Hello,

We sell small flying gadgets online and want a mini camera quadcopter for beginners aged 14 and up. They fly it indoors, in dry rooms, and watch a live 640 x 480 picture on their phone. It must obey our 2.4 GHz handset and the phone app. We plan on 100,000 a year.

With everything fitted it should stay within 100 x 100 mm and 35 mm high, so that it shares a small carton with the handset, and weigh no more than 25 g. We want 6 minutes of hovering on a charge. It must run on the cell that we already sell with its charger: 3.7 V, 150 mAh, a pouch 16 x 25 x 6 mm, with a BT2.0 plug on a short lead. Pouches come up to 0.5 mm over width and swell by a tenth with age.

Returns eat our margin. Beginners hit walls and furniture, so the blades need keeping off both. It should survive a 1 m drop onto a hard floor, and the knocks of the post. Customers must be able to change the cell, and whatever breaks first, at home without tools. Many returns are only a propeller put on the wrong corner, so people must be able to see which goes where. A propeller caught in a curtain must not burn out its motor. Nothing may start up in the parcel.

The aircraft, without handset and charger, should cost us no more than 9 dollars ex works. The maker is a plastics moulder with a toy assembly hall. Its tool room will build moulds with one side core at most, and nobody in the hall solders; circuit boards arrive finished and tested.

Please tell us plainly if any of this can't be met.

Regards,
Purchasing

**Design reasoning**

**What 22 grams and half a watt-hour allow**

The cell holds 3.7 V x 0.15 Ah = 0.56 Wh. Six minutes would allow 5.6 W, or 1.5 A, for everything on board.

My mass budget is 8.0 g of motors, 4.3 g of cell and plug, 5.1 g of shells, 2.4 g of boards and camera, 1.8 g of guards and propellers, and 0.4 g of small items: 22 g. Each rotor therefore lifts 5.5 g in hover, and I want about 7 g for control. A 1 m drop brings 0.022 kg x 9.81 x 1 = 0.22 J.

**Rotor size against the carton**

The motors stand on a 40 mm square and turn 35 mm propellers, so neighbouring tips pass 5 mm apart. Filling the 100 mm limit, with the same margins round the tips, would allow propellers of just under 40 mm. Ideal hover power falls in inverse proportion to diameter, by about 12%. Even if all of that reached the cell, it would add little more than half a minute, and it would use up the whole size allowance. I keep 35 mm.

**Brushed motors, straight onto the propellers**

| Per rotor | Needed | Available |
|---|---|---|
| Hover | 0.28 mN m at 29,000 rpm | 0.30 mN m rated |
| Full throttle | 0.50 mN m | 0.55 mN m at the 1 A limit |

The motor is a bought coreless type, 6 mm across and 16 mm long, giving 0.56 mN m an ampere. Its own two bronze bushes carry the 0.8 mm shaft. Full throttle should give 9.8 g of thrust at 3.7 V, but about 7.2 g on a half-used cell that sags to 3.0 V. Both are estimates to be tested.

Brushless motors would probably draw less, but each needs a three-phase controller with six transistors where a brushed one needs a single transistor. The 9 dollars speak against them. Gears would add a wheel, a pinion and a second shaft at every corner. A 7 x 15 mm motor weighs about 0.55 g more, which takes the aircraft to 24.2 g and raises ideal hover power by 15%.

**Two shells that trap the motors**

Upper and lower shell meet 15.5 mm above the ground. Each motor is pushed into a collar of the upper shell, where four ribs stand about 5.7 mm apart across a 6.0 mm can. A cup of the lower shell closes round its foot with 0.2 mm of end play. The motors need no glue.

Two sprung loops on each collar snap over lugs on the cup. They are about 1 mm thick and spread about 0.5 mm: 1.5 x 1.0 x 0.5 / 4.3² = 4% strain. Polypropylene takes that readily. ABS would be stiffer, but at its density the shells would weigh 5.9 g instead of 5.1 g. The hull's walls are 0.8 mm. Four 1.4 mm screws close the middle and clamp the flight board.

At 100,000 a year both shells are injection moulded. Every latch has an opening above or below it, so steel reaches it along the draw and the upper shell needs no side core. The lower shell spends its one side core on the cell's pocket.

**A cell that comes out by fingertip**

A tray with a door would be one more piece to mould, lose and break. Instead the cell slides in from the tail, under the boards, with its middle 0.6 mm behind the aircraft's centre. The widest pouch measures 16.5 mm and a fully swollen one is 6.6 mm thick. A pocket only 6.6 mm high would squeeze an old cell as soon as a moulding came out small, so it is 6.9 mm high between its runners and 16.8 mm wide between its guide ribs. That leaves 0.3 mm each way, of which moulding may take 0.2 mm. The camera sits just above the pocket's roof, so the height is found below the cell.

A tongue in the floor hooks 1.8 mm up behind the cell, and still 0.9 mm if a fresh pouch lifts to the roof. Its bending strain is 1.5 x 1.6 x 1.8 / 15.8² = 1.7%. The customer presses it down and pushes the cell back through a gap under the front wall. You ask for a cell that comes out without a tool. Buyers are 14 and up, but whether toy rules still apply has to be checked before release.

**Keeping blades off the wall**

Four separate guards stand outside the corners. Their rims reach 45.2 mm from the centre line and the blade tips 37.5 mm, so a flat wall stays 7.7 mm from the blades. The struts dip about 7 mm under them.

A full ring of the same section round each propeller would be about 119 mm long and weigh 0.39 g. Four would weigh 1.6 g before any struts, against 1.1 g for all four guards complete, or at least 1.7 g with the longer rims that furniture calls for. Guards moulded into the shell would turn a snapped strut into a return; these have a split peg that snaps into the cup's tab and lets go when pinched.

Guards and propellers are moulded in nylon 6, which fills thin sections and is tough. The propellers press onto the shafts and are meant to pull off by hand. One raised pip marks a clockwise propeller and two an anticlockwise one, with the same marks under the matching arms.

**Two boards and a camera in the dome**

An X-shaped flight board lies on the joint, with its motor sockets near the arms. It carries the 2.4 GHz receiver, gyroscope, pressure sensor and motor transistors. The Wi-Fi video circuit needs another 19 x 14.4 mm. On one board that would widen the hull under the rotors, so it sits 3 mm higher on a bought board-to-board connector.

The camera is a bought VGA module in the nose. Slots in the tail let out warm air from the video board's 0.45 W.

A blocked motor would draw 3.7 V / 1.6 ohm = 2.3 A, more than its 2 A plug is rated for. The processor reads the motors' common return current and is to cut them within 50 ms. The slide switch is rated for only 50 mA, so it works a transistor that cuts the whole supply.

**Leads, assembly and repair**

Motor leads end in small plugs, and the boards arrive with their antennas soldered on, so the hall never solders. Each pair is pressed into a 1.0 mm comb slot in the arm and led round a screw spigot, clear of the closing shells. The video antenna is pinched where it leaves the joint; the receiver's wire stays inside.

The upper shell lies on its back. Motors go in first, then the video board with the camera, the flight board and the motor plugs. The lower shell snaps on and the screws follow. Guards, propellers and cell come last. Changing a motor means unplugging the cell, pulling off that propeller, and undoing four screws, eight loops and one motor plug.

**Check against the brief**

- Size: met, 90.5 mm square over the guards and 29 mm high.
- Mass: met, 22 g with guards and cell, and about 23 g with longer rims.
- Six minutes: missed. Hover draws 2.2 A, and 0.15 Ah / 2.2 A gives 4.1 minutes. The fixed cell and brushed motors set this. Will you accept barely 4 minutes, or a larger cell and at least 28 g? Current grows with weight, so six minutes need about 2.2 A x 28 / 22 x 0.1 h = 0.28 Ah and a bigger bay. With 0.6 g of longer rims, the cell's extra 3.6 g would overload the motors in hover (0.28 x 26.2 / 22 = 0.33 mN m), so 7 mm ones would have to add another 2.2 g.
- Your cell and plug: met, with 25.3 mm up to the hook for a 25 mm pouch, and a BT2.0 socket in the tail. Oversize width: met, with 16.8 - 16.5 = 0.3 mm to spare. Swelling: met, with 6.9 - 1.1 x 6.0 = 0.3 mm to spare. A squeezed lithium pouch can catch fire, so the first mouldings must be gauged: neither size may come out more than 0.2 mm small.
- Picture and both ways of control: provided for, to be tested. The video processor's pin assignment must be checked before boards are ordered.
- Walls: met for a flat wall resting on the rims; their flex in a hard hit is to be tested. Furniture: missed. A chair leg can enter the opening of about 48 mm between neighbouring rims. The rims must run on until neighbours almost meet, with struts near their new ends, as free ends would bend into the blades. That adds at least 4 x 48 / 119 x 0.39 = 0.6 g; the exact weight, the stiffness and the place in the camera's view have to be worked out.
- 1 m drop and post: to be tested. The propeller hubs stand 2.6 mm above the rims, so an upside-down fall lands on the motor shafts. The new rims need stops higher than the hubs; the 35 mm limit leaves 6 mm for them.
- Changes without tools: met for the cell; provided for guards and propellers, whose release forces are to be tested. A motor needs a screwdriver: if the drop tests break one first, this need is missed, and latches must replace the four screws.
- Propellers told apart: marked, but to be tested with beginners. The pips are only 0.7 mm across, in the part's own colour, and those on the arms lie underneath. The two kinds must get different colours, and the arms matching marks on top.
- Caught propeller: to be tested. The processor cuts at 1 A too much, which a rotor that is only slowed may not reach, so a lower limit for longer overloads has to be worked out.
- Quiet in the parcel: met once packing unplugs the cell, which assembly leaves plugged in; the switch is a second break.
- One side core, no soldering in the hall: met.
- 9 dollars: not costed; bought units, boards, mouldings and assembly have to be priced and added up. Brushed direct drive, the doorless cell bay and the simple moulds serve it.

Two margins are thin: hover torque is 7% under the motor's rating, and at most 4% with the longer rims, and thrust on a half-used cell barely exceeds the 7 g wanted for control, then falls below it. If measurements confirm a shortfall, 7 mm motors are needed: at least 22 + 0.6 + 2.2 = 24.8 g, which leaves only 0.2 g for the rims' stops, and a shorter flight. The temperatures of the motors in hover and of the dome also need measuring.

**Still to change**

The model that follows still has short rims without stops, propellers of one colour and no marks on top of the arms. These changes hold up its release, and the moulds of both shells and of the guards also wait for the motor measurements and your answer on flight time.

design.py (build123d, millimetres) builds the pieces and their assembly, and ends with product, the parts list, where each made piece names the folder of its shop programs. Its other words: bodies: what moves as one, the first standing still; joins: how the copies of a body hold; joints: a tree, each at 0 in the pose drawn; after: joints that move first; holds_by: the pair that keeps a setting, or hand, or load; stops: copies that meet at the end of a range; cables: drawn only; order: each copy with the way it comes from, and how far; show: about six seconds of the product at work; comes_out: pulls right out; limbs: a latch, tab or flap that bends as part of its piece; yearly: how many are made in a year; spec: the ratings, loads, sizes and flows of such a product; drives: what moves each axis; tools: tool points with their payload; balances: it walks, flies, swims or balances. Part 1 of 2:

FILE: design.py
"""Camera nano quadcopter: two moulded shells, four coreless motors, flight and video boards, one LiPo cell."""

import functools
import math

from build123d import *


# ---- Layout: z up, camera towards -y; left and right are the aircraft's own
MOTOR_PITCH = 40
ARM = MOTOR_PITCH / math.sqrt(2)  # centre to motor axis
SEAM = 15.5  # height of the joint between the shells
WALL = 0.8
DRAFT = 1.0
CRUSH, RIB_R = 0.1, 0.3  # crush ribs stand this far into what they grip, on each side
# rotor: direction of its arm, its sense seen from above (1 is anticlockwise)
ROTORS = {"front left": (315, -1), "front right": (225, 1), "rear right": (135, -1), "rear left": (45, 1)}
BLADE_WAY = 46

# ---- Hull: the seam runs on four hyperbolas from arm to arm
WAIST = 13
HULL_REACH = 31  # the arms close inside the pods
DOME = [(0, 8.1), (6, 7.7), (12, 6.6), (18, 5.5), (24, 4.8), (32, 4.5)]  # radius, ridge above the seam
BELLY = [(0, 4.3), (6, 4.3), (12, 4.3), (18, 4.2), (24, 4.0), (32, 3.8)]  # radius, keel below the seam
ARM_BLEND = 0.6
NOSE_D, NOSE_FRONT, NOSE_BACK, NOSE_EDGE, NOSE_CONE = 8.2, -14.0, -9, 0.5, 0.15
LENS_HOLE_D, LENS_HOLE_DROP = 3.5, 0.7  # the opening is drawn out downwards
TAIL_W, TAIL_FRONT, TAIL_BACK, TAIL_TOP, TAIL_SLOPE, TAIL_LEAN, TAIL_EDGE, TAIL_BLEND = 12.5, 3, 13.6, 23.7, 9, 8, 1.2, 0.6
PORT_W, PORT_TOP = 6.5, 20.0  # opening for the battery socket
LOUVRE_W, LOUVRE_PITCH, LOUVRE_TOP = 1.5, 2.4, 22.4  # three air slots over the socket
SWITCH_NOTCH_W, SWITCH_NOTCH_LOW = 7.2, 14.0  # in the right flank
COAX_Y, COAX_Z, COAX_NOTCH_W, COAX_GAP = 3.4, 16.8, 1.2, 0.65  # the shells pinch the 0.8 cable in this gap
LED_AT, LED_WINDOW_L, LED_WINDOW_NEAR, LED_WINDOW_TOP = (19.8, 1.7), 2.2, 1.2, 14.8  # along and across each arm; the windows face the pilot and let air in
COMB_AT, COMB_W, COMB_T, COMB_LOW, COMB_SLOT, COMB_TOP = 22.1, 2.8, 0.7, 13.6, 1.0, 15.0  # a fork in each arm grips the motor's two leads
PIP_D, PIP_H, PIP_PITCH, PIP_ON_ARM, PIP_ON_BLADE = 0.7, 0.2, 1.2, 20.2, 5.5

# ---- Motor pods; in a pod, x points away from the centre
POD_R, POD_TOP, POD_TOP_R, POD_EDGE = 4.6, 23.9, 4.44, 0.55
HUB_HOLE_D = 4.1
SEAT_LENGTH, SEAT_RIB_R, BORE_R, LEAD_IN, LEDGE_PLAY = 4, 0.8, 3.64, 0.3, 0.2
VENT_W, VENT_R, VENT_LOW, SIDE_VENT_LOW = 2.7, 3.05, 21.6, 20.0
LOOP_W, LOOP_R, LOOP_TOP, LOOP_BAR, LOOP_LOW, LOOP_EDGE = 4.8, 5.7, 21.2, 14.3, 13.3, 0.3
LOOP_ROOT, LOOP_GAP, TONGUE_PLAY = 18.6, 0.05, 0.2  # the loop is free below its root
LUG_W, LUG_R, LUG_LOW, LUG_RAMP = 2.3, 5.15, 14.5, 1.7
CUP_R, CUP_LOW_R, CUP_RIM, CUP_BASE, CUP_EDGE = 4.55, 4.42, 3.6, 3.2, 0.6
CUP_FLOOR, CUP_BORE_R, LEDGE_R = 4.3, 3.55, 2.6
STEADY_TOP, STEADY_PLAY, STEADY_WAYS = 10, 0.07, (0, 142, -142)  # three ribs steady the motor's foot
WINDOW_ARC, WINDOW_TOP, BAND_R, BAND_W = 68, 9.7, 3.42, 4.4
DUCT_W, DUCT_REACH, DUCT_LOW, DUCT_CORNER = 4.2, 5.95, 3.9, 1.2  # wire duct on the inner side of each cup
FOOT_D = 3.0
FOOT_CORE_D = 1.0
TAB_W, TAB_REACH, TAB_T = 5.2, 7.8, 1.8
SLOT_W, SLOT_REACH = 3.4, 6.3  # for the guard's peg; the cup's own wall is its inner face

# ---- Battery bay; its front wall ends above the floor, and a fingertip pushes the cell back through that gap
BAY_W, BAY_FRONT, BAY_LOW, BAY_CORNER, BAY_EDGE, BAY_DRAFT = 19.6, -13.1, 3.7, 2.6, 0.6, 1.5
LIP_LOW, FLOOR_FRONT = 5.9, -9.4
BAY_BACK, WELL_W, ROOF_TOP, SLIDE_DRAFT = 12.4, 14.6, 12.75, 0.55
POCKET_W, POCKET_H, GUIDE_GAP, GUIDE_W, GUIDE_L, RUNNER_PITCH = 16.9, 6.9, 16.8, 1.2, 12, 14  # room for a pouch 0.5 over width and swollen by a tenth, and 0.3 more each way for moulding
SCALLOP_H, SCALLOP_L = 3.6, 4  # bares the cell's sides at the mouth
LATCH_W, LATCH_ROOT, LATCH_END, LATCH_LOW, LATCH_GAP = 10, -3, 17.5, 3.1, 1.2
HOOK_W, HOOK_H, HOOK_LAND, HOOK_RAMP, HOOK_LEAN, HOOK_PLAY = 3, 1.8, 0.7, 2.8, 5, 0.3
LATCH_OPEN = 8  # degrees about its root

# ---- Guard
RIM_R, RIM_W, RIM_END_W, RIM_T, RIM_TOP, RIM_ARC = 24.1, 2.2, 1.5, 1.3, 26.4, 72  # the radius is that of its inner face
STRUT_ROOT_W, STRUT_END_W, STRUT_L, STRUT_FORK, STRUT_SPREAD, FORK_R = 2.8, 2.0, 21, 6.4, 24.5, 0.5
STRUT_ROOT_T, STRUT_T = 2.3, (1.7, 1.3, 1.15)  # at the root; at the start, knee and end of the arc
STRUT_TOP, STRUT_FLAT, STRUT_KNEE, STRUT_END = 18.0, 13, (20, 20.4), 23.5  # top face: level, then an arc up to the rim
FLARE_AT, FLARE_L, FLARE_W = 17, 1.3, 3.4  # each strut spreads into the rim
ROOT_REACH, ROOT_PLAY, GUARD_EDGE = 7.5, 0.1, 0.3
# The peg runs on below the tab and bears on the cup; it is split into two barbed legs, which snap under the tab
PEG_L, PEG_PLAY, PEG_TIP, LEG_T, BRIDGE_T, BARB, BARB_BACK, BARB_LAND = 3.8, 0.05, 0.7, 1.0, 0.7, 0.3, 15, 0.2

# ---- Propeller, anticlockwise
HUB_D, HUB_LOW, HUB_TOP, SHANK_D, SHANK_TOP = 3.6, 23.9, 29.0, 3.2, 25.0
HUB_VENT_D, BLADE_BLEND = 0.5, 0.4
HUB_BORE, HUB_GRIP_D = 0.9, 0.75  # three flats on the smaller circle grip the 0.8 shaft
# radius, leading edge y and z, trailing edge y and z, thickness
BLADE = [(1.0, 1.1, 27.0, -1.1, 26.0, 0.75), (2.5, 1.7, 27.1, -2.1, 25.7, 0.75), (5, 2.4, 27.1, -3.1, 25.4, 0.72), (8, 2.8, 27.0, -3.7, 25.1, 0.7), (11.5, 2.9, 26.9, -4.0, 25.1, 0.68),
         (14.5, 2.4, 26.8, -3.8, 25.3, 0.66), (16.3, 1.4, 26.7, -2.9, 25.6, 0.65), (17.2, 0.4, 26.5, -1.8, 25.9, 0.6), (17.5, -0.3, 26.3, -1.0, 26.1, 0.4)]
CAMBER = 0.04  # of the chord

# ---- Coreless motor 0616, whose can fills the cup's windows
MOTOR_D, MOTOR_L, SHAFT_D, SHAFT_OUT = 6.0, 16, 0.8, 5
CAN_T, CAP_T, CAP_DEPTH, NECK_H = 0.2, 0.5, 2.6, 0.4
SLEEVE_D, SLEEVE_LOW, BUSH_D, BUSH_L = 2.0, 4.2, 1.5, 1.2
MAGNET_D, MAGNET_L, COIL_D, COIL_T, COIL_LOW, COIL_L, COMMUTATOR_D = 4.3, 10, 5.2, 0.3, 3.0, 11.6, 1.5
MOTOR_TOP = POD_TOP - WALL
MOTOR_LOW = MOTOR_TOP - MOTOR_L
SHAFT_TOP = MOTOR_TOP + SHAFT_OUT
WINDOW_LOW = MOTOR_LOW - LEDGE_PLAY  # the bands under the windows stop the motor

# ---- Boards, screws, camera and cell
BOARD_T = 0.8
BOARD_WAIST, BOARD_REACH, BOARD_TIP_W, BOARD_CORNER, BOARD_HOLE_D = 11.8, 21.4, 5.2, 0.8, 2.8
BOARD_TOP = SEAM + BOARD_T
SCREW_PITCH, SCREW_D, SCREW_L, SCREW_SEAT = 23, 1.4, 5, 13.2
HEAD_D, HEAD_H = 2.7, 1.15
BOSS_D, SPIGOT_D, PILOT_D, PILOT_TOP, PILLAR_D, HEAD_HOLE_D, CLEAR_D = 3.6, 2.6, 1.1, 20.4, 4.9, 2.9, 1.6
PILLAR_TOP, PRESSER_W = 14.2, 2.6  # the pillar ends below the motor leads, and clamps the board on their far side only
LINK_Y, LINK_W, LINK_L, LINK_STACK, LINK_BASE, LINK_TONGUE = 3.9, 3.8, 4.7, 3.0, 0.8, (2.2, 3.5, 1.5)  # Hirose DF12, 10 ways at 0.5, board to board
VIDEO_W, VIDEO_L, VIDEO_Y, VIDEO_CORNER = 19, 14.4, -0.3, 1.0
VIDEO_Z = BOARD_TOP + LINK_STACK
POST_PITCH, POST_D, POST_HOLE_D = (14.6, 10.4), 1.9, 1.4
CAMERA_W, CAMERA_BACK, CAMERA_BASE_L, HOLDER_D, HOLDER_FRONT, LENS_D, LENS_FRONT, CAMERA_PLAY = 5.0, -8.9, 2.0, 4.8, -13.05, 3.3, -14.2, 0.1
GLASS_D, GLASS_DEPTH = 1.6, 0.4
RIBBON_W, RIBBON_NECK, RIBBON_T, RIBBON_Z = 6.6, 4.2, 0.2, 17.0
FPC_W, FPC_L, FPC_H, FPC_Y = 7.8, 3.2, 1.0, -3.6  # Hirose FH26, 21 ways at 0.3
CELL_W, CELL_L, CELL_T, CELL_FRONT, CELL_LOW, CELL_CORNER = 16, 25, 6.0, -11.9, 4.8, 1.8
HOOK_Y, HOOK_TOP = CELL_FRONT + CELL_L + HOOK_PLAY, CELL_LOW + HOOK_H
SENSOR_W, SENSOR_L, SENSOR_H, SENSOR_AT = 2.5, 2.0, 0.95, (-6.8, -10.1)  # BMP280, out from under the video board
FOAM_W, FOAM_L, FOAM_T, FOAM_CORNER = 5, 4.6, 3, 1.8
BT_Y, BT_PITCH, BT_W, BT_H, BT_BACK, BT_FRONT, BT_DEPTH, BT_HOLE_D = 9.7, 2.0, 6.0, 3.4, 1.35, 6.25, 4.9, 1.2  # BT2.0, side entry
BT_PIN_D, BT_WALL, BT_GRIP_L, PLUG_GRIP = 1.0, 0.5, 3.5, 0.05
ACH_PITCH, ACH_L, ACH_H, ACH_RIM = 1.2, 4.3, 1.4, 0.5  # JST ACH, top entry
MOTOR_SOCKET_AT = (9.8, -1.0)  # along and across an arm
SWITCH_X, SWITCH_W, SWITCH_L, SWITCH_H, SWITCH_TRAVEL, SWITCH_PEGS, SWITCH_HOLE_D = -10.2, 6.7, 2.6, 1.4, 1.5, 3.0, 0.9  # MSK-12C02, on the PCM12 land pattern
KNOB_W, KNOB_H, KNOB_REACH = 1.3, 0.8, 3.8
BEND, MOTOR_LEAD_D = 3.2, 0.55  # radius of a lead's bends, in its diameters
COAX_PAD, AERIAL_PAD = (4.4, COAX_Y), (10.8, -7.6)
AERIAL_TIP = (COMB_AT + COMB_T, COMB_W / 2 + 0.55)  # along and across the rear left arm, between the comb and the wall

PODS = [Location((0, 0, 0), (0, 0, way)) * Location((ARM, 0, 0)) for way, _ in ROTORS.values()]
SCREWS = [(x * SCREW_PITCH / 2, y * SCREW_PITCH / 2) for x in (1, -1) for y in (1, -1)]
POSTS = [(x * POST_PITCH[0] / 2, VIDEO_Y + y * POST_PITCH[1] / 2) for x in (1, -1) for y in (1, -1)]
UP = (Align.CENTER, Align.CENTER, Align.MIN)
DOWN = (Align.CENTER, Align.CENTER, Align.MAX)


def lean(height, angle=DRAFT):
    return height * math.tan(math.radians(angle))


def turned(*points):
    """A solid of revolution about z through (radius, z) points, closed along the axis."""
    with BuildPart() as solid:
        with BuildSketch(Plane.XZ):
            with BuildLine():
                Polyline((0, points[0][1]), *points, (0, points[-1][1]), close=True)
            make_face()
        revolve(axis=Axis.Z)
    return solid.part


def drafted(width, length, start, end, at=(0, 0), corner=0.0, angle=DRAFT):
    """A block of that plan at height start, which narrows towards height end (or widens, if the angle is negative)."""
    if angle < 0:
        more = lean(abs(end - start), -angle)
        return drafted(width + 2 * more, length + 2 * more, end, start, at, corner and corner + more, -angle)
    with BuildPart() as block:
        with BuildSketch():
            if corner:
                RectangleRounded(width, length, corner)
            else:
                Rectangle(width, length)
        extrude(amount=abs(end - start), taper=angle)
    return Location((*at, start), (180 * (end < start), 0, 0)) * block.part


def crush_rib(tip, root, size=RIB_R):
    """A V-shaped rib on the z axis, crest towards +x and -x, with a lead-in at its lower tip."""
    with BuildPart() as rib:
        add(drafted(size * math.sqrt(2), size * math.sqrt(2), tip, root, angle=-0.6), rotation=(0, 0, 45))
        for side in (1, -1):
            split(bisect_by=Plane((side * size, 0, tip + 1.3 * size), z_dir=(-side, 0, lean(1, 35))))
    return rib.part


def on_arm(way, along, across, z=0.0):
    """A point so far along the arm that points that way, and so far across it, towards the aircraft's side."""
    x, y = (math.copysign(math.sqrt(0.5), f(math.radians(way))) for f in (math.cos, math.sin))
    return (x * (along + across), y * (along - across), z)


def led_spot(way):
    """Under the board, on the flank of that arm which faces the tail."""
    along, across = LED_AT
    return max((on_arm(way, along, side * across) for side in (1, -1)), key=lambda spot: spot[1])


def pips(sense, low, high):
    """The mark of a rotor's sense, in a row along x."""
    with BuildPart() as marks, GridLocations(PIP_PITCH, 0, 1 if sense < 0 else 2, 1):
        add(turned((PIP_D / 2 + lean(abs(high - low), 10), low), (PIP_D / 2, high)))
    return marks.part


# ---------------------------------------------------------------- the skin
@functools.cache
def hull(side, inset=0.0):
    """The X-shaped body above (1) or below (-1) the seam, lofted through rings from the seam to the crown; inset gives the room inside."""
    rows = DOME if side > 0 else BELLY
    rows = [(-r, height) for r, height in rows[:0:-1]] + rows
    ridge = Edge.make_spline([Vector(row) for row in rows], parameters=[r for r, _ in rows]).geom_adaptor()

    def outward(x, y):  # 0 in the middle, 1 on the seam
        return ((x * x - y * y) / WAIST**2) ** 2 + (math.hypot(x, y) / HULL_REACH) ** 12

    def skin(x, y, z):  # 0 on the outer face
        return outward(x, y) + (z / ridge.Value(math.hypot(x, y)).Y()) ** 2 - 1

    @functools.cache
    def seam_radius(turn):
        low, high = 0, HULL_REACH + 1
        for _ in range(50):
            mid = (low + high) / 2
            low, high = (mid, high) if outward(mid * math.cos(turn), mid * math.sin(turn)) < 1 else (low, mid)
        return low

    def point(turn, rise):
        r = math.cos(rise) * (WAIST + (seam_radius(turn) - WAIST) * math.cos(rise))
        x, y = r * math.cos(turn), r * math.sin(turn)
        z = ridge.Value(r).Y() * math.sqrt(1 - outward(x, y)) if rise else 0
        slope = [skin(x + a, y + b, z + c) - skin(x - a, y - b, z - c) for a, b, c in ((0.01, 0, 0), (0, 0.01, 0), (0, 0, 0.01))]
        spot = Vector(x, y, z) - Vector(slope).normalized() * inset
        return Vector(spot.X, spot.Y, SEAM + side * spot.Z)

    def ring(rise):  # a left and a right half, with their points closer together along the arms
        spot = lambda k: point(math.pi * (0.5 + k / 48) + 0.13 * math.sin(math.pi * k / 12), rise)
        across = (spot(0.01) - spot(-0.01)) * 50
        half = Edge.make_spline([spot(k) for k in range(49)], [across, -across], parameters=list(range(49)), scale=False)
        return Wire([half, half.rotate(Axis.Z, 180)])

    return Solid.make_loft([*(ring(math.pi / 2 * k / 12) for k in range(12)), Vertex(0, 0, SEAM + side * (ridge.Value(0).Y() - inset))])


def nose(side, inset=0.0):
    """Half of the camera boss; its face is a shallow cone, for draft."""
    r, front = NOSE_D / 2 - inset, NOSE_FRONT + inset
    with BuildPart() as boss:
        with BuildSketch(Plane.XY.offset(SEAM)) as profile:
            Polygon((0, front), (r, front + NOSE_CONE), (r, NOSE_BACK), (0, NOSE_BACK), align=None)
            if not inset:
                fillet(profile.vertices().group_by(Axis.X)[-1].sort_by(Axis.Y)[0], NOSE_EDGE)
        revolve(axis=Axis((0, 0, SEAM), (0, -side, 0)), revolution_arc=180)
    return boss.part


def lens_hole():
    with BuildPart() as hole:
        with BuildSketch(Plane.XZ.offset(-HOLDER_FRONT - 0.3)), Locations((0, SEAM - LENS_HOLE_DROP / 2)):
            SlotOverall(LENS_HOLE_D + LENS_HOLE_DROP, LENS_HOLE_D, rotation=90)
        extrude(amount=3)
    return hole.part


def tail_block(inset=0.0):
    """The raised block over the battery socket; its top climbs out of the dome towards the tail."""
    half, back, top = TAIL_W / 2 - inset, TAIL_BACK - inset, TAIL_TOP - inset - lean(inset, TAIL_SLOPE)
    with BuildPart() as block:
        with BuildSketch(Plane.YZ):
            Polygon((TAIL_FRONT, SEAM), (back, SEAM), (back - lean(top - SEAM, 2), top), (TAIL_FRONT, top - lean(back - TAIL_FRONT, TAIL_SLOPE)), align=None)
        extrude(amount=half, both=True)
        with BuildSketch(Plane.XZ), Locations((0, SEAM)):
            Trapezoid(2 * half, top - SEAM + 1, 90 - TAIL_LEAN, align=(Align.CENTER, Align.MIN))
        extrude(amount=TAIL_BACK + 1, both=True, mode=Mode.INTERSECT)
        fillet(block.edges().filter_by(lambda e: e.center().Z > SEAM + 5 and abs(e.center().X) > 1), max(TAIL_EDGE - inset, 0.3))
    return block.part


def collar_radius(z):
    return POD_R + (POD_TOP_R - POD_R) * (z - SEAM) / (POD_TOP - SEAM)


def collar():
    return turned((POD_R, SEAM), (collar_radius(POD_TOP - POD_EDGE), POD_TOP - POD_EDGE), (POD_TOP_R - POD_EDGE, POD_TOP))


def loop_cone():
    """The face that the latch loops turn towards the pod."""
    return turned(*((collar_radius(z) + LOOP_GAP, z) for z in (LOOP_LOW - 1, POD_TOP)))


def vent_slot(low):
    """A slot through a pod along y, open upwards from that height."""
    half = [VENT_W / 2 + lean(z - LOOP_BAR) for z in (low, POD_TOP + 1)]
    with BuildPart() as slot:
        with BuildSketch(Plane.XZ):
            Polygon((-half[0], low), (half[0], low), (half[1], POD_TOP + 1), (-half[1], POD_TOP + 1), align=None)
        extrude(amount=LOOP_R + 1, both=True)
    return slot.part


@functools.cache
def latch_loops():
    """The two U-shaped loops of a collar."""
    top = LOOP_W / 2 - lean(POD_TOP - LOOP_BAR)
    with BuildPart() as loops:
        with BuildSketch(Plane.XZ):
            with BuildLine():
                Polyline((POD_R - 0.6, LOOP_TOP + 0.5), (0, LOOP_TOP + 0.5), (0, LOOP_LOW), (LOOP_R, LOOP_LOW), (LOOP_R, LOOP_BAR))
                Spline((LOOP_R, LOOP_BAR), (LOOP_R - 0.1, 17), (LOOP_R - 0.4, 19.3), (POD_TOP_R + 0.05, LOOP_TOP), (POD_R - 0.6, LOOP_TOP + 0.5))
            make_face()
        revolve(axis=Axis.Z)
        with BuildSketch(Plane.XZ) as outline:
            Polygon((-LOOP_W / 2, LOOP_LOW), (LOOP_W / 2, LOOP_LOW), (LOOP_W / 2, LOOP_BAR), (top, POD_TOP), (-top, POD_TOP), (-LOOP_W / 2, LOOP_BAR), align=None)
            fillet(outline.vertices().group_by(Axis.Y)[0], LOOP_BAR - LOOP_LOW - 0.05)
        extrude(amount=LOOP_R + 1, both=True, mode=Mode.INTERSECT)
        fillet(loops.edges().filter_by(lambda e: abs(e.center().Y) > BORE_R and abs(e.center().X) > LOOP_W / 2 - 0.5 and e.length > 3), LOOP_EDGE)
        add(vent_slot(LOOP_BAR), mode=Mode.SUBTRACT)
        add(turned((BORE_R + 0.5, LOOP_LOW - 1), (BORE_R + 0.5, POD_TOP)), mode=Mode.SUBTRACT)
    return loops.part


@functools.cache
def collar_hollow():
    """The motor's seat with its four ribs, and the gaps behind the loops, which the tongues of the lower shell fill."""
    with BuildPart() as hollow:
        add(loop_cone())
        add(drafted(LOOP_W + 2 * TONGUE_PLAY + 0.1, 3 * LOOP_R, LOOP_LOW - 0.5, LOOP_ROOT, angle=0.6), mode=Mode.INTERSECT)
        add(turned((BORE_R + 0.15, SEAM - 0.2), (BORE_R, SEAM + LEAD_IN), (BORE_R - lean(MOTOR_TOP - SEAM, 0.6), MOTOR_TOP), (HUB_HOLE_D / 2, MOTOR_TOP), (HUB_HOLE_D / 2, POD_TOP + 1)))
        with PolarLocations(MOTOR_D / 2 - CRUSH + SEAT_RIB_R, 4, 45):
            add(crush_rib(MOTOR_TOP - SEAT_LENGTH, MOTOR_TOP + 0.1, SEAT_RIB_R), mode=Mode.SUBTRACT)
    return hollow.part


@functools.cache
def collar_vents():
    """Four notches in the top edge, through which the can shows."""
    with BuildPart() as vents:
        add(vent_slot(SIDE_VENT_LOW))
        add(vent_slot(VENT_LOW), rotation=(0, 0, 90))
        add(turned((VENT_R + lean(POD_TOP - SEAM, 3), SEAM), (VENT_R - lean(2, 3), POD_TOP + 2)), mode=Mode.SUBTRACT)
    return vents.part


def tail_port():
    """The opening round the battery socket, and the slots over it through which the dome's warm air leaves."""
    with BuildPart() as port:
        add(drafted(PORT_W + lean(2 * (PORT_TOP - SEAM)), 5, SEAM - 0.1, PORT_TOP, (0, TAIL_BACK)))
        with GridLocations(LOUVRE_PITCH, 0, 3, 1):
            add(drafted(LOUVRE_W, 4, PORT_TOP - 0.1, LOUVRE_TOP, (0, TAIL_BACK)))
    return port.part


def lead_comb():
    """Hangs from the roof of an arm, along x; the leads are drawn taut from the motor and pressed into its slot."""
    with BuildPart() as comb:
        add(drafted(COMB_T, COMB_W, COMB_LOW, POD_TOP, (COMB_AT, 0), angle=-0.6))
        with BuildSketch(Plane.YZ.offset(COMB_AT)):
            half = COMB_SLOT / 2
            Polygon((-half - LEAD_IN, COMB_LOW), (half + LEAD_IN, COMB_LOW), (half, COMB_LOW + 0.5), (half, COMB_TOP), (-half, COMB_TOP), (-half, COMB_LOW + 0.5), align=None)
        extrude(amount=COMB_T, both=True, mode=Mode.SUBTRACT)
    return comb.part


def coax_notch():
    return drafted(4, COAX_NOTCH_W, SEAM - 0.1, COAX_Z + COAX_GAP / 2, (WAIST, COAX_Y), angle=0)


def board_post():
    """A post of the video board; the corners of its square pin crush in the board's round hole."""
    shoulder, tip, corner = VIDEO_Z + BOARD_T, VIDEO_Z - 0.5, POST_HOLE_D / 2 + CRUSH
    with BuildPart() as post:
        with BuildSketch(Plane.XY.offset(tip)):
            RegularPolygon(corner, 4, rotation=45)
        extrude(amount=shoulder - tip)
        chamfer(post.edges().group_by(Axis.Z)[0], LEAD_IN, 0.2)
        add(turned((POST_D / 2, shoulder), (POST_D / 2 + lean(5), shoulder + 5)))
    return post.part


@functools.cache
def upper_room():
    """The inside of the upper shell, less its bosses, posts and ribs."""
    inner, rear = CAMERA_W + 2 * CAMERA_PLAY, CAMERA_BACK + CAMERA_PLAY
    with BuildPart() as room:
        add(hull(1, WALL))
        add(tail_block(WALL))
        add(nose(1, WALL))
        with Locations(*PODS):
            add(collar(), mode=Mode.SUBTRACT)
        with Locations(*SCREWS):  # screw bosses
            add(turned((BOSS_D / 2, BOARD_TOP), (BOSS_D / 2 + lean(8), BOARD_TOP + 8)), mode=Mode.SUBTRACT)
        with PolarLocations(0, 4, 45):
            add(lead_comb(), mode=Mode.SUBTRACT)
        with Locations(*POSTS):
            add(board_post(), mode=Mode.SUBTRACT)
        for x in (1, -1):  # ribs that key the camera against roll
            add(drafted(WALL, 4.6, BOARD_TOP + 0.1, POD_TOP, (x * (inner + WALL) / 2 + x * 0.02, rear + WALL - 2.15), angle=-1), mode=Mode.SUBTRACT)
        base_y, base_top = CAMERA_BACK - CAMERA_BASE_L / 2, SEAM + CAMERA_W / 2
        with Locations((0, base_y)), GridLocations(CAMERA_W + 2 * (RIB_R - CRUSH), 0, 2, 1):
            add(crush_rib(BOARD_TOP + 0.15, POD_TOP), mode=Mode.SUBTRACT)
        add(drafted(WALL, CAMERA_BASE_L + 0.4, base_top, POD_TOP, (0, base_y + 0.3), angle=-1), mode=Mode.SUBTRACT)  # the camera stops level on this
        add(drafted(inner + WALL, WALL, RIBBON_Z + 0.5, POD_TOP, (0, rear + WALL / 2 + 0.02), angle=-1), mode=Mode.SUBTRACT)
    return room.part


@functools.cache
def make_upper_shell():
    with BuildPart() as shell:
        add(hull(1))
        with Locations(*PODS):
            add(collar())
        fillet(shell.edges().filter_by(GeomType.BSPLINE).filter_by(lambda e: e.center().Z > SEAM + 0.5 and math.hypot(e.center().X, e.center().Y) > ARM - POD_R - 1), ARM_BLEND)
        add(tail_block())
        fillet(shell.edges(Select.NEW).filter_by(lambda e: e.center().Z > SEAM + 0.5), TAIL_BLEND)
        add(nose(1))
        add(upper_room(), mode=Mode.SUBTRACT)
        with Locations(*PODS):
            add(latch_loops())
            add(collar_hollow(), mode=Mode.SUBTRACT)
            add(collar_vents(), mode=Mode.SUBTRACT)
        with PolarLocations(0, 4, 45):
            add(split(lead_comb(), Plane.XY.offset(SEAM), Keep.BOTTOM, Mode.PRIVATE))
        with Locations(*SCREWS):  # spigots through the flight board, which the motor leads are laid round; pilot holes
            add(turned((SPIGOT_D / 2 - 0.2, PILLAR_TOP), (SPIGOT_D / 2, PILLAR_TOP + LEAD_IN), (SPIGOT_D / 2, BOARD_TOP)))
            add(turned((PILOT_D / 2 + 0.15, PILLAR_TOP), (PILOT_D / 2, PILLAR_TOP + LEAD_IN), (PILOT_D / 2 - 0.05, PILOT_TOP)), mode=Mode.SUBTRACT)
        add([lens_hole(), tail_port(), coax_notch()], mode=Mode.SUBTRACT)
    return shell.part


def cup():
    with BuildPart() as blank:
        with BuildSketch(Plane.XZ) as profile:
            with BuildLine():
                Polyline((0, 0), (FOOT_D / 2 - 0.05, 0), (FOOT_D / 2, CUP_BASE), (CUP_LOW_R, CUP_RIM), (CUP_R, SEAM), (0, SEAM), close=True)
            make_face()
            fillet(profile.vertices().group_by(Axis.Y)[0].sort_by(Axis.X)[-1], FOOT_D / 2 - 0.25)
            fillet(profile.vertices().sort_by_distance((CUP_LOW_R, CUP_RIM))[0], CUP_EDGE)
        revolve(axis=Axis.Z)
    return blank.part


@functools.cache
def cup_fittings():
    """The wire duct, and the tab whose slot takes the guard's peg."""
    with BuildPart() as fittings:
        add(drafted(DUCT_REACH, DUCT_W, SEAM - 1, DUCT_LOW, (-DUCT_REACH / 2, 0), DUCT_CORNER, 0.6))
        chamfer(fittings.edges().group_by(Axis.Z)[0], 0.3)
        add(drafted(TAB_REACH - 2, TAB_W, SEAM, SEAM - TAB_T, (TAB_REACH / 2 + 1, 0), 0.5, 2))
    return fittings.part


def peg_slot():
    """The slot in the tab, with its lead-in."""
    length = SLOT_REACH - CUP_BORE_R
    at = (SLOT_REACH - length / 2, 0)
    with BuildPart() as slot:
        add(drafted(length + 0.4, SLOT_W + 0.4, SEAM, SEAM - LEAD_IN - 0.1, at, angle=34))
        add(drafted(length, SLOT_W, SEAM, SEAM - TAB_T - 1, at, angle=0))
        add(cup(), mode=Mode.SUBTRACT)
    return slot.part


@functools.cache
def cup_hollow():
    """The motor's bore, the room under it for its leads, and the inside of the duct."""
    bore = lambda z: (CUP_BORE_R + lean(z - WINDOW_TOP, 0.6), z)
    with BuildPart() as hollow:
        add(turned((FOOT_CORE_D / 2, CUP_FLOOR - 2.9), (FOOT_CORE_D / 2, CUP_FLOOR), bore(CUP_FLOOR), bore(LOOP_ROOT - 0.5), (BORE_R + 0.25, LOOP_ROOT)))
        add(drafted(DUCT_REACH - WALL, DUCT_W - 2 * WALL, SEAM, DUCT_LOW + WALL, (-(DUCT_REACH - WALL) / 2, 0), DUCT_CORNER - 0.7, 0.6))
        with BuildPart(mode=Mode.SUBTRACT):  # the bands under the windows
            add(drafted(BAND_W, 3 * CUP_R, CUP_FLOOR, WINDOW_LOW))
            add(turned((LEDGE_R, CUP_FLOOR), (LEDGE_R + lean(WINDOW_LOW - CUP_FLOOR), WINDOW_LOW)), mode=Mode.SUBTRACT)
        with Locations(*(Rot(0, 0, way) * Location((MOTOR_D / 2 + STEADY_PLAY + SEAT_RIB_R, 0, 0), (180, 0, 0)) for way in STEADY_WAYS)):
            add(crush_rib(-STEADY_TOP, -CUP_FLOOR, SEAT_RIB_R), mode=Mode.SUBTRACT)
    return hollow.part


@functools.cache
def cup_windows():
    """Two recesses that rise from the cup's foot and break into the bore."""
    near, far = 2, CUP_R + 1
    with BuildPart() as windows:
        with BuildSketch(Plane.XY.offset(CUP_BASE - 1)):
            Polygon(*((side * lean(y, WINDOW_ARC / 2), y) for side, y in ((-1, near), (1, near), (1, far), (-1, far))), align=None)
        add(extrude(amount=WINDOW_TOP - CUP_BASE + 1, taper=DRAFT), rotation=(0, 0, 180))
        add(turned((BAND_R - lean(WINDOW_LOW - 1), 1), (BAND_R + lean(SEAM - WINDOW_LOW), SEAM)), mode=Mode.SUBTRACT)
    return windows.part


@functools.cache
def cup_latches():
    """Two tongues that rise behind the loops, each with a ramped lug."""
    top = LOOP_ROOT - TONGUE_PLAY
    with BuildPart() as latches:
        add(turned((CUP_R, SEAM), (CUP_R - lean(top - SEAM - LEAD_IN, 0.6), top - LEAD_IN), (CUP_R - 0.25, top)))
        add(drafted(LOOP_W, 3 * CUP_R, SEAM, top), mode=Mode.INTERSECT)
        with BuildPart():
            add(turned((LUG_R, LUG_LOW), (LUG_R, SEAM), (CUP_R - 0.1, SEAM + LUG_RAMP)))
            Box(LUG_W, 3 * LUG_R, 3 * POD_TOP, mode=Mode.INTERSECT)
    return latches.part


def bay_box():
    """The front wall down to its lip, and behind it the side walls down to the floor."""
    with BuildPart() as box:
        for front, low in ((BAY_FRONT, LIP_LOW), (FLOOR_FRONT, BAY_LOW)):
            with BuildPart() as step:
                add(drafted(BAY_W, BAY_BACK - front + 2 * BAY_CORNER, SEAM, low, (0, (BAY_BACK + front) / 2 + BAY_CORNER), BAY_CORNER, BAY_DRAFT))
                fillet(step.edges().group_by(Axis.Z)[0], BAY_EDGE)
        split(bisect_by=Plane((0, BAY_BACK, SEAM), z_dir=(0, -1, lean(1, BAY_DRAFT))))
        with Locations((0, (LATCH_ROOT - 2 + LATCH_END) / 2)):  # stock for the latch's tongue
            add(drafted(LATCH_W, LATCH_END - LATCH_ROOT + 2, CELL_LOW, LATCH_LOW, corner=1.5, angle=2))
    return box.part


@functools.cache
def cell_pocket(back=ARM):
    """The room for the cell, open to the tail; straight ribs on floor, roof and sides guide the pouch, and a scallop cuts each side wall."""
    front, mid = CELL_FRONT - 0.05, CELL_LOW + POCKET_H / 2
    more = 2 * lean(back - front, SLIDE_DRAFT)
    with BuildPart() as pocket:
        with Locations(Location((0, back, mid), (90, 0, 0))):
            add(drafted(POCKET_W + more, POCKET_H + 0.1 + more, 0, back - front, angle=SLIDE_DRAFT))
        fillet(pocket.edges().filter_by(lambda e: e.center().Y < front + 0.1 and abs(e.center().X) > 1), CELL_CORNER - 0.2)
        with BuildSketch(Plane.XY.offset(mid)):
            face, end = GUIDE_GAP / 2, front + GUIDE_L
            Polygon((face, front), (face + 1, front), (face + 1, end + 6), (face, end), align=None)
            mirror(about=Plane.YZ)
        extrude(amount=GUIDE_W / 2, both=True, mode=Mode.SUBTRACT)
        with Locations((0, 0, mid)), GridLocations(RUNNER_PITCH, 0, 2, 1), Locations(*((0, 0, side * (POCKET_H + 1) / 2) for side in (1, -1))):
            Box(GUIDE_W, 2 * back, 1, mode=Mode.SUBTRACT)
        with BuildSketch(Plane.YZ) as scallop:
            start, flare = BAY_BACK - SCALLOP_L, lean(back - BAY_BACK + SCALLOP_L)
            Polygon((start, mid - SCALLOP_H / 2), (back, mid - SCALLOP_H / 2 - flare), (back, mid + SCALLOP_H / 2 + flare), (start, mid + SCALLOP_H / 2), align=None)
            fillet(scallop.vertices().group_by(Axis.X)[0], SCALLOP_H / 2 - 0.3)
        extrude(amount=BAY_W / 2 + 0.5, both=True)
    return pocket.part


def latch_slots():
    """A slit on each side of the tongue, and between its legs the window through which the mould forms the hook's face."""
    with BuildPart() as slots:
        with BuildSketch(Plane.XY.offset(LATCH_LOW - 1)), Locations((0, (LATCH_ROOT + LATCH_END) / 2)), GridLocations(LATCH_W + LATCH_GAP - 0.2, 0, 2, 1):
            SlotOverall(LATCH_END - LATCH_ROOT, LATCH_GAP, rotation=90)
        extrude(amount=CELL_LOW - LATCH_LOW + 1)
        add(hook_window())
    return slots.part


def hook_window():
    low = LATCH_LOW - 1
    with BuildPart() as window:
        with BuildSketch(Plane.YZ):
            Polygon((LATCH_ROOT, low), (HOOK_Y + lean(HOOK_TOP - low, HOOK_LEAN), low), (HOOK_Y, HOOK_TOP), (LATCH_ROOT, HOOK_TOP), align=None)
        extrude(amount=HOOK_W / 2, both=True)
    return window.part


def latch_hook():
    """Its face leans over the cell's end, and the cell rides up its ramp on the way in."""
    low = LATCH_LOW + WALL
    with BuildPart() as hook:
        with BuildSketch(Plane.YZ):
            Polygon((HOOK_Y + lean(HOOK_TOP - low, HOOK_LEAN), low), (HOOK_Y + HOOK_LAND + HOOK_RAMP, low), (HOOK_Y + HOOK_LAND, HOOK_TOP), (HOOK_Y, HOOK_TOP), align=None)
        extrude(amount=HOOK_W / 2, both=True)
    return hook.part


def roof_vent():
    """Lets air from the gap under the front wall up to the boards."""
    front = CELL_FRONT - 0.05
    with BuildPart() as vent:
        add(drafted(HOOK_W + 0.2, LATCH_ROOT - front, CELL_LOW - 0.5, SEAM, (0, (LATCH_ROOT + front) / 2), angle=-DRAFT))
        split(bisect_by=Plane((0, front, CELL_LOW - 0.05), z_dir=(0, lean(1, SLIDE_DRAFT), 1)))
    return vent.part


def bay_well():
    """Cores the bay out from above, down to its roof."""
    return drafted(WELL_W, BAY_BACK - BAY_FRONT - 2 * WALL, SEAM, ROOF_TOP, (0, (BAY_BACK + BAY_FRONT) / 2), 1.0, BAY_DRAFT)


def head_holes():
    with BuildPart() as holes, Locations(*SCREWS):
        add(turned((HEAD_HOLE_D / 2 + lean(SCREW_SEAT - 10), 10), (HEAD_HOLE_D / 2, SCREW_SEAT), (CLEAR_D / 2, SCREW_SEAT), (CLEAR_D / 2, PILLAR_TOP)))
    return holes.part


def led_windows():
    """From the keel up the flank of each arm, so that its lamp shows from behind, from the side and from below."""
    along, across = LED_AT
    with BuildPart() as windows:
        for way, _ in ROTORS.values():
            side = math.copysign(1, Vector(led_spot(way)).rotate(Axis.Z, -way).Y)
            with Locations(Rot(0, 0, way)):
                add(drafted(LED_WINDOW_L, 3 * across, LED_WINDOW_TOP, 10, (along, side * (LED_WINDOW_NEAR + 1.5 * across)), angle=-DRAFT))
    return windows.part


def coax_tongue():
    """Rises from the rim into the upper shell's notch, and grips the antenna against its roof."""
    ends = [COAX_Y + side * (COAX_NOTCH_W / 2 - 0.15) for side in (-1, 1)]
    outer, inner = ([(math.hypot(WAIST, y) - depth, y) for y in ends] for depth in (0.04, WALL - 0.02))
    with BuildPart() as tongue:
        with BuildSketch(Plane.XY.offset(SEAM)):
            Polygon(*outer, *inner[::-1], align=None)
        extrude(amount=COAX_Z - COAX_GAP / 2 - SEAM, taper=DRAFT)
    return tongue.part


def switch_notch():
    return drafted(5, SWITCH_NOTCH_W + 0.1, SEAM, SWITCH_NOTCH_LOW, (0.5 - WAIST, 0))


@functools.cache
def lower_room():
    """The inside of the lower shell, less the roof of the bay and the screw pillars."""
    with BuildPart() as room:
        add(hull(-1, WALL))
        add(nose(-1, WALL))
        add(drafted(BAY_W - 0.6, BAY_BACK - BAY_FRONT + 0.4, ROOF_TOP, BAY_LOW, (0, (BAY_BACK + BAY_FRONT) / 2 - 0.4), 1.0, -DRAFT), mode=Mode.SUBTRACT)
        add(bay_well())
        with Locations(*PODS):
            add(cup(), mode=Mode.SUBTRACT)
        with BuildPart(mode=Mode.SUBTRACT):
            with Locations(*SCREWS):
                add(turned((PILLAR_D / 2 + lean(SEAM - 10), 10), (PILLAR_D / 2, SEAM)))
            with BuildSketch(Plane.XY.offset(PILLAR_TOP)):  # all but the presser is cut down
                with Locations(*SCREWS):
                    Circle(PILLAR_D / 2 + 0.5)
                for way, _ in ROTORS.values():
                    with Locations(Location(on_arm(way, SCREW_PITCH / math.sqrt(2), BOARD_HOLE_D / 2 + 1.1), (0, 0, way))):
                        Rectangle(PRESSER_W, 2, mode=Mode.SUBTRACT)
            extrude(amount=SEAM - PILLAR_TOP, mode=Mode.SUBTRACT)
    return room.part


@functools.cache
def make_lower_shell():
    keel = SEAM - BELLY[3][1]
    with BuildPart() as shell:
        add(bay_box())
        add(nose(-1))
        add(hull(-1))
        with Locations(*PODS):
            add(cup())
            add(cup_fittings())
            add(cup_latches())
        for way, sense in ROTORS.values():  # the same mark as on the propeller that belongs there
            with Locations(Location(on_arm(way, PIP_ON_ARM, 0), (0, 0, way))):
                add(pips(sense, keel + WALL / 2, keel - PIP_H))
        add(lower_room(), mode=Mode.SUBTRACT)
        add(cell_pocket(), mode=Mode.SUBTRACT)
        add(latch_slots(), mode=Mode.SUBTRACT)
        add(latch_hook())
        with Locations(*PODS):
            add(cup_hollow(), mode=Mode.SUBTRACT)
            add(cup_windows(), mode=Mode.SUBTRACT)
            add(peg_slot(), mode=Mode.SUBTRACT)
        add([roof_vent(), led_windows(), head_holes(), lens_hole(), switch_notch()], mode=Mode.SUBTRACT)
        add(coax_tongue())
    return shell.part


def strut_line(*depths):
    """(radius, z) of the start, knee and end of a strut's arc, each so deep under its top face."""
    arc = Edge.make_three_point_arc((STRUT_FLAT, STRUT_TOP), STRUT_KNEE, (STRUT_END, RIM_TOP))
    centre, levels = arc.arc_center, (STRUT_TOP - depths[0], STRUT_KNEE[1], RIM_TOP)
    return [(centre.X + math.sqrt((arc.radius + depth) ** 2 - (z - centre.Y) ** 2), z) for depth, z in zip(depths, levels)]


def peg_seat():
    """What the guard leaves free for the collar and the cup, with a lead-in at the peg's tip."""
    tip = SEAM - PEG_L
    return turned((POD_R + LEAD_IN, tip), (POD_R + 0.02, tip + LEAD_IN), (POD_R + ROOT_PLAY, STRUT_TOP))


def peg_slit():
    """Parts the legs of the peg, and runs on under the fork, so that they hinge on a thin bridge."""
    top, half = STRUT_TOP - BRIDGE_T, SLOT_W / 2 - PEG_PLAY - LEG_T
    return drafted(STRUT_FLAT - 2, 2 * half - lean(top - SEAM), top, SEAM - PEG_L - 1, (STRUT_FLAT / 2 - 1, 0), angle=-0.6)


def barb_crest():
    """(y, z) where a barb's back ends; the back lies on the lower edge of the slot."""
    return SLOT_W / 2 + BARB, SEAM - TAB_T - lean(BARB, BARB_BACK)


@functools.cache
def make_guard():
    """Built about the motor's axis, pointing along x."""
    above, below = strut_line(0, 0, 0), strut_line(*STRUT_T)
    with BuildPart() as guard:
        with BuildSketch(Plane.XZ):  # the bowl that both struts lie in
            with BuildLine():
                Polyline(above[0], (POD_R + ROOT_PLAY + 0.2, STRUT_TOP), (POD_R + ROOT_PLAY + 0.2, STRUT_TOP - STRUT_ROOT_T), below[0])
                ThreePointArc(*above)
                ThreePointArc(*below)
                Line(above[2], below[2])
            make_face()
        revolve(axis=Axis.Z)
        with BuildSketch(Plane.XY.offset(SEAM)) as fork:  # the struts widen towards their root
            with Locations(Location((STRUT_FORK, 0, 0), (0, 0, STRUT_SPREAD))):
                edge = [(-1, STRUT_ROOT_W / 2), (FLARE_AT, STRUT_END_W / 2), (FLARE_AT + FLARE_L / 2, STRUT_END_W / 2 + 0.15), (FLARE_AT + FLARE_L, FLARE_W / 2), (STRUT_L, FLARE_W / 2)]
                Polygon(*((x, -y) for x, y in edge), *edge[::-1], align=None)
            split(bisect_by=Plane.XZ, keep=Keep.BOTTOM)
            mirror(about=Plane.XZ)
            fillet(fork.vertices().filter_by_position(Axis.Y, -0.1, 0.1).sort_by(Axis.X)[-1], FORK_R)
        extrude(amount=RIM_TOP + 1 - SEAM, taper=0.6, mode=Mode.INTERSECT)
        with BuildPart() as rim:
            with BuildSketch(Plane.XY.offset(RIM_TOP - RIM_T)) as crescent:
                inner, outer = ([Vector(r, 0).rotate(Axis.Z, side * RIM_ARC / 2) for side in (-1, 1)] for r in (RIM_R, RIM_R + RIM_END_W))
                with BuildLine():
                    ThreePointArc(inner[0], (RIM_R, 0), inner[1])
                    ThreePointArc(outer[0], (RIM_R + RIM_W, 0), outer[1])
                    Line(inner[0], outer[0])
                    Line(inner[1], outer[1])
                make_face()
                fillet(crescent.vertices(), RIM_END_W / 2 - 0.15)
            extrude(amount=RIM_T)
            fillet(rim.edges().filter_by(Axis.Z, reverse=True), GUARD_EDGE)
        with BuildPart():  # the root stands on the tab, against the collar, and runs out into the peg
            half, tip, (crest_y, crest_z) = SLOT_W / 2 - PEG_PLAY, SEAM - PEG_L, barb_crest()
            with BuildSketch(Plane.YZ):
                edge = [(half - LEG_T + PEG_TIP, tip), (crest_y, crest_z - BARB_LAND), (crest_y, crest_z), (half, SEAM - TAB_T + lean(PEG_PLAY, BARB_BACK)), (half - 0.05, STRUT_TOP)]
                Polygon(*edge, *((-y, z) for y, z in edge[::-1]), align=None)
            extrude(amount=ROOT_REACH)
            with BuildSketch(Plane.XZ):
                back = SLOT_REACH - PEG_PLAY
                Polygon((CUP_BORE_R, tip), (POD_R + LEAD_IN + 0.5, tip), (back, crest_z - BARB_LAND), (back, SEAM), (ROOT_REACH, SEAM), (ROOT_REACH, STRUT_TOP), (CUP_BORE_R, STRUT_TOP), align=None)
            extrude(amount=SLOT_W, both=True, mode=Mode.INTERSECT)
            add(peg_seat(), mode=Mode.SUBTRACT)
        add(peg_slit(), mode=Mode.SUBTRACT)
    return guard.part


def blade_point(row, along, side=0):
    """A point of a blade section: along runs from -1 (trailing edge) to 1 (leading edge); side 1 is the top face, -1 the underside."""
    r, lead_y, lead_z, trail_y, trail_z, thick = row
    share, full = (along + 1) / 2, 1 - along * along
    rise = CAMBER * (lead_y - trail_y) * full + side * thick / 2 * math.sqrt(max(1 - along**8, 0))
    return Vector(r, trail_y + (lead_y - trail_y) * share, trail_z + (lead_z - trail_z) * share + rise)

@functools.cache
def plain_propeller():
    """Anticlockwise, without its marks."""
    turns = [2 * math.pi * k / 24 for k in range(24)]
    with BuildPart() as propeller:
        sections = [Face(Wire([Edge.make_spline([blade_point(row, math.cos(t), 1 if t < math.pi else -1) for t in turns], periodic=True, parameters=list(range(25)))])) for row in BLADE]
        blade = loft(sections)
        add(blade, rotation=(0, 0, 180))
        with BuildSketch(Plane.XZ) as hub:
            Polygon((0, HUB_LOW), (SHANK_D / 2 - 0.03, HUB_LOW), (SHANK_D / 2, SHANK_TOP), (HUB_D / 2, SHANK_TOP + 0.4), (HUB_D / 2, HUB_TOP), (0, HUB_TOP), align=None)
            fillet(hub.vertices().group_by(Axis.X)[-1].sort_by(Axis.Y)[-1], HUB_D / 2 - 0.2)
        revolve(axis=Axis.Z)
        fillet(propeller.edges(Select.NEW), BLADE_BLEND)
        with BuildSketch(Plane.XY.offset(HUB_LOW)):  # the bore's end stops on the shaft, so that the hub clears the motor
            Circle(HUB_BORE / 2)
            RegularPolygon(HUB_GRIP_D / 2, 3, major_radius=False, mode=Mode.INTERSECT)
        extrude(amount=SHAFT_TOP - HUB_LOW, mode=Mode.SUBTRACT)
        add(turned((HUB_VENT_D / 2 + 0.5, HUB_LOW), (HUB_VENT_D / 2, HUB_LOW + 0.5), (HUB_VENT_D / 2, HUB_TOP)), mode=Mode.SUBTRACT)
    return propeller.part


def blade_marks(sense):
    """On both blades, for balance."""
    middle, face = (blade_point(BLADE[2], 0, side) for side in (0, 1))
    with BuildPart() as marks, PolarLocations(0, 2), Locations((PIP_ON_BLADE, sense * face.Y)):
        add(pips(sense, middle.Z, face.Z + PIP_H))
    return marks.part


@functools.cache
def make_propeller_ccw():
    with BuildPart() as propeller:
        add(plain_propeller())
        add(blade_marks(1))
    return propeller.part


@functools.cache
def make_propeller_cw():
    with BuildPart() as propeller:
        add(mirror(plain_propeller(), about=Plane.XZ, mode=Mode.PRIVATE))
        add(blade_marks(-1))
    return propeller.part


# ---------------------------------------------------------------- boards and foam
def battery_pins():
    return [(x * BT_PITCH / 2, BT_Y) for x in (1, -1)]


def switch_pegs():
    return [(SWITCH_X, y * SWITCH_PEGS / 2) for y in (1, -1)]


def make_flight_board():
    with BuildPart() as board:
        with BuildSketch() as plan:
            with BuildLine():
                tips = [Vector(on_arm(45, BOARD_REACH, side * BOARD_TIP_W / 2)) for side in (1, -1)]
                for turn in (0, 90, 180, 270):
                    spin = lambda p, more=0: Vector(p).rotate(Axis.Z, turn + more)
                    Line(spin(tips[0]), spin(tips[1]))
                    ThreePointArc(spin(tips[1]), spin((0, BOARD_WAIST)), spin(tips[0], 90))
            make_face()
            with Locations((0, CAMERA_BACK + 0.2)):  # notch for the camera
                Rectangle(CAMERA_W + 0.6, WAIST, align=(Align.CENTER, Align.MAX), mode=Mode.SUBTRACT)
            fillet(plan.vertices(), BOARD_CORNER)
            with Locations(*SCREWS):
                Circle(BOARD_HOLE_D / 2, mode=Mode.SUBTRACT)
            with Locations(*battery_pins()):
                Circle(BT_HOLE_D / 2, mode=Mode.SUBTRACT)
            with Locations(*switch_pegs()):
                Circle(SWITCH_HOLE_D / 2, mode=Mode.SUBTRACT)
        extrude(amount=BOARD_T)
    return board.part


def make_video_board():
    with BuildPart() as board:
        with BuildSketch():
            with Locations((0, VIDEO_Y)):
                RectangleRounded(VIDEO_W, VIDEO_L, VIDEO_CORNER)
            with Locations(*POSTS):
                Circle(POST_HOLE_D / 2, mode=Mode.SUBTRACT)
        extrude(amount=BOARD_T)
    return board.part


def make_foam_pad():
    """Open-cell, stuck to the flight board by a ring of adhesive; squeezed by a third on the pressure sensor, it keeps light and rotor wash off it."""
    with BuildPart() as pad:
        with BuildSketch():
            RectangleRounded(FOAM_W, FOAM_L, FOAM_CORNER)
        extrude(amount=FOAM_T)
    return pad.part


# ---------------------------------------------------------------- bought units
def tube(outer, inner, low, high):
    with BuildPart() as ring:
        with BuildSketch(Plane.XY.offset(low)):
            Circle(outer / 2)
            Circle(inner / 2, mode=Mode.SUBTRACT)
        extrude(amount=high - low)
    return ring.part


def make_motor_can():
    """Drawn steel shell with the sleeve that carries magnet and bushes; z = 0 is the motor's foot."""
    with BuildPart() as can:
        add(turned((MOTOR_D / 2, CAP_T), (MOTOR_D / 2, MOTOR_L)))
        fillet(can.edges().group_by(Axis.Z)[-1], CAN_T + 0.1)
        add(turned((MOTOR_D / 2 - CAN_T, CAP_T), (MOTOR_D / 2 - CAN_T, MOTOR_L - CAN_T)), mode=Mode.SUBTRACT)
        add(turned((SLEEVE_D / 2, SLEEVE_LOW), (SLEEVE_D / 2, MOTOR_L + NECK_H)))
        Cylinder(BUSH_D / 2, 2 * MOTOR_L, align=UP, mode=Mode.SUBTRACT)
    return can.part


def make_motor_magnet():
    return tube(MAGNET_D, SLEEVE_D, SLEEVE_LOW + 0.2, SLEEVE_LOW + 0.2 + MAGNET_L)


def make_motor_bush():
    return tube(BUSH_D, SHAFT_D + 0.03, 0, BUSH_L)


def make_motor_end_cap():
    """Carries the two brush wires, and takes the shaft's end load."""
    with BuildPart() as cap:
        add(turned((MOTOR_D / 2, 0), (MOTOR_D / 2, CAP_T), (MOTOR_D / 2 - CAN_T, CAP_T), (MOTOR_D / 2 - CAN_T, CAP_DEPTH)))
        with Locations((0, 0, CAP_T)):
            Cylinder(MAGNET_D / 2, CAP_DEPTH, align=UP, mode=Mode.SUBTRACT)
        with Locations((0, 0, 2)), GridLocations(0, COMMUTATOR_D + 0.2, 1, 2):
            Box(MAGNET_D + 0.4, 0.15, 0.4)
    return cap.part


def make_motor_shaft():
    with BuildPart() as shaft:
        with Locations((0, 0, CAP_T + 0.05)):
            Cylinder(SHAFT_D / 2, MOTOR_L + SHAFT_OUT - CAP_T - 0.05, align=UP)
        chamfer(shaft.edges().filter_by(GeomType.CIRCLE), 0.1)
    return shaft.part


def make_motor_coil():
    """The self-supporting winding, on its disc and commutator."""
    with BuildPart() as coil:
        add(tube(COIL_D, COIL_D - 2 * COIL_T, COIL_LOW, COIL_LOW + COIL_L))
        add(tube(COIL_D, SHAFT_D, COIL_LOW, COIL_LOW + 0.7))
        add(tube(COMMUTATOR_D, SHAFT_D, CAP_T + 0.3, COIL_LOW))
    return coil.part


def make_camera():
    """Square sensor base, holder and lens barrel; z is the line of sight, from the back of the base."""
    length = CAMERA_BACK - LENS_FRONT
    with BuildPart() as camera:
        Box(CAMERA_W, CAMERA_W, CAMERA_BASE_L, align=UP)
        Cylinder(HOLDER_D / 2, CAMERA_BACK - HOLDER_FRONT, align=UP)
        Cylinder(LENS_D / 2, length, align=UP)
        fillet(camera.edges().group_by(Axis.Z)[-1], 0.4)
        add(turned((GLASS_D / 2, length - GLASS_DEPTH), (GLASS_D / 2 + 0.3, length)), mode=Mode.SUBTRACT)
    return camera.part


def make_camera_lens():
    with BuildPart() as lens:
        with BuildSketch(Plane.XZ):
            with BuildLine():
                Polyline((0, GLASS_DEPTH), (0, 0), (GLASS_D / 2, 0))
                TangentArc((0, GLASS_DEPTH), (GLASS_D / 2, 0), tangent=(1, 0))
            make_face()
        revolve(axis=Axis.Z)
    return lens.part


def make_camera_ribbon():
    """From the back of the sensor up into the socket under the video board, in the camera's frame."""
    low, high = RIBBON_Z - SEAM, VIDEO_Z - FPC_H / 2 - SEAM
    mouth, end = CAMERA_BACK - FPC_Y + FPC_L / 2, CAMERA_BACK - FPC_Y - 0.4
    with BuildPart() as ribbon:
        with BuildSketch(Plane.YZ):
            with BuildLine():
                FilletPolyline((low, 0), (low, -1.4), (high, mouth + 0.8), (high, end), radius=1)
                offset(amount=RIBBON_T / 2, side=Side.BOTH)
            make_face()
        extrude(amount=RIBBON_W / 2, both=True)
        with BuildSketch(Plane.XZ):  # narrow between the camera's ribs
            edge = [(RIBBON_W / 2 + 1, end - 1), (RIBBON_W / 2 + 1, -3.2), (RIBBON_NECK / 2, -1.3), (RIBBON_NECK / 2, 0)]
            Polygon(*edge, *((-x, z) for x, z in edge[::-1]), align=None)
        extrude(amount=CAMERA_W, both=True, mode=Mode.INTERSECT)
    return ribbon.part


def make_ribbon_socket():
    """Hangs from z = 0, mouth towards -y."""
    with BuildPart() as socket:
        Box(FPC_W, FPC_L, FPC_H, align=DOWN)
        with Locations((0, -FPC_L / 2, -FPC_H / 2)):
            Box(RIBBON_W, FPC_L / 2 + 0.5, RIBBON_T - PLUG_GRIP, align=(Align.CENTER, Align.MIN, Align.CENTER), mode=Mode.SUBTRACT)
    return socket.part


def make_motor_plug(grip=PLUG_GRIP):
    """Hangs from z = 0; the leads leave towards +x, and a key stands on one side."""
    with BuildPart() as plug:
        with Locations((ACH_RIM / 2, 0, -0.2)):
            Box(ACH_L - ACH_RIM, 2 * ACH_PITCH + 0.6 + grip, ACH_H - 0.2, align=DOWN)
        with Locations((0.6, ACH_PITCH + 0.3, -0.2)):
            Box(0.8, 0.5, ACH_H - 0.2, align=DOWN)
    return plug.part


def make_motor_socket():
    with BuildPart() as socket:
        Box(ACH_L, 2 * ACH_PITCH + 1.8, ACH_H, align=DOWN)
        add(make_motor_plug(0), mode=Mode.SUBTRACT)
    return socket.part


def make_link_plug():
    """Stands on z = 0, the flight board's top."""
    width, length, height = LINK_TONGUE
    with BuildPart() as plug:
        Box(LINK_W, LINK_L, LINK_BASE, align=UP)
        Box(width + PLUG_GRIP, length, LINK_BASE + height, align=UP)
        chamfer(plug.edges().group_by(Axis.Z)[-1], LEAD_IN)
    return plug.part


def make_link_socket():
    """In the plug's frame; it hangs from the video board."""
    width, length, height = LINK_TONGUE
    with BuildPart() as socket, Locations((0, 0, LINK_BASE)):
        Box(LINK_W, LINK_L, LINK_STACK - LINK_BASE, align=UP)
        Box(width, length + 0.1, height + 0.1, align=UP, mode=Mode.SUBTRACT)
    return socket.part


def make_battery_plug(grip=PLUG_GRIP):
    """BT2.0, in the socket's frame; two bevelled corners key it."""
    nose_end = Plane((0, BT_FRONT - BT_DEPTH, BT_H / 2), x_dir=(-1, 0, 0), z_dir=(0, 1, 0))
    with BuildPart() as plug:
        with BuildSketch(nose_end) as section:
            Rectangle(BT_W - 2 * BT_WALL + grip, BT_H - 2 * BT_WALL)
            chamfer(section.vertices().group_by(Axis.Y)[-1], 0.7)
        extrude(amount=BT_DEPTH)
        with BuildSketch(nose_end.offset(BT_DEPTH)):
            RectangleRounded(BT_W - 0.1, BT_H - 0.3, 0.6)
        extrude(amount=BT_GRIP_L)
        with BuildSketch(nose_end), GridLocations(BT_PITCH, 0, 2, 1):
            Circle(BT_PIN_D / 2)
        extrude(amount=BT_DEPTH - 1, mode=Mode.SUBTRACT)
    return plug.part


def make_battery_socket():
    """BT2.0: stands on z = 0 with its legs at y = 0, mouth towards +y."""
    with BuildPart() as socket:
        with Locations((0, -BT_BACK, 0)):
            Box(BT_W, BT_BACK + BT_FRONT, BT_H, align=(Align.CENTER, Align.MIN, Align.MIN))
        add(make_battery_plug(0), mode=Mode.SUBTRACT)
        with GridLocations(BT_PITCH, 0, 2, 1):
            Cylinder(BT_PIN_D / 2, BOARD_T + 0.6, align=DOWN)
    return socket.part


def make_pressure_sensor():
    with BuildPart() as sensor:
        Box(SENSOR_W, SENSOR_L, SENSOR_H, align=UP)
        with Locations((0.7, 0.45, SENSOR_H)):  # vent in the lid
            Cylinder(0.15, 0.1, align=DOWN, mode=Mode.SUBTRACT)
    return sensor.part


def make_switch_knob():
    """In the switch's frame, set to on."""
    with BuildPart() as knob:
        with Locations((SWITCH_TRAVEL / 2, 0.4, -0.3)):
            Box(KNOB_W, KNOB_REACH - 0.4, KNOB_H, align=(Align.CENTER, Align.MIN, Align.MAX))
    return knob.part
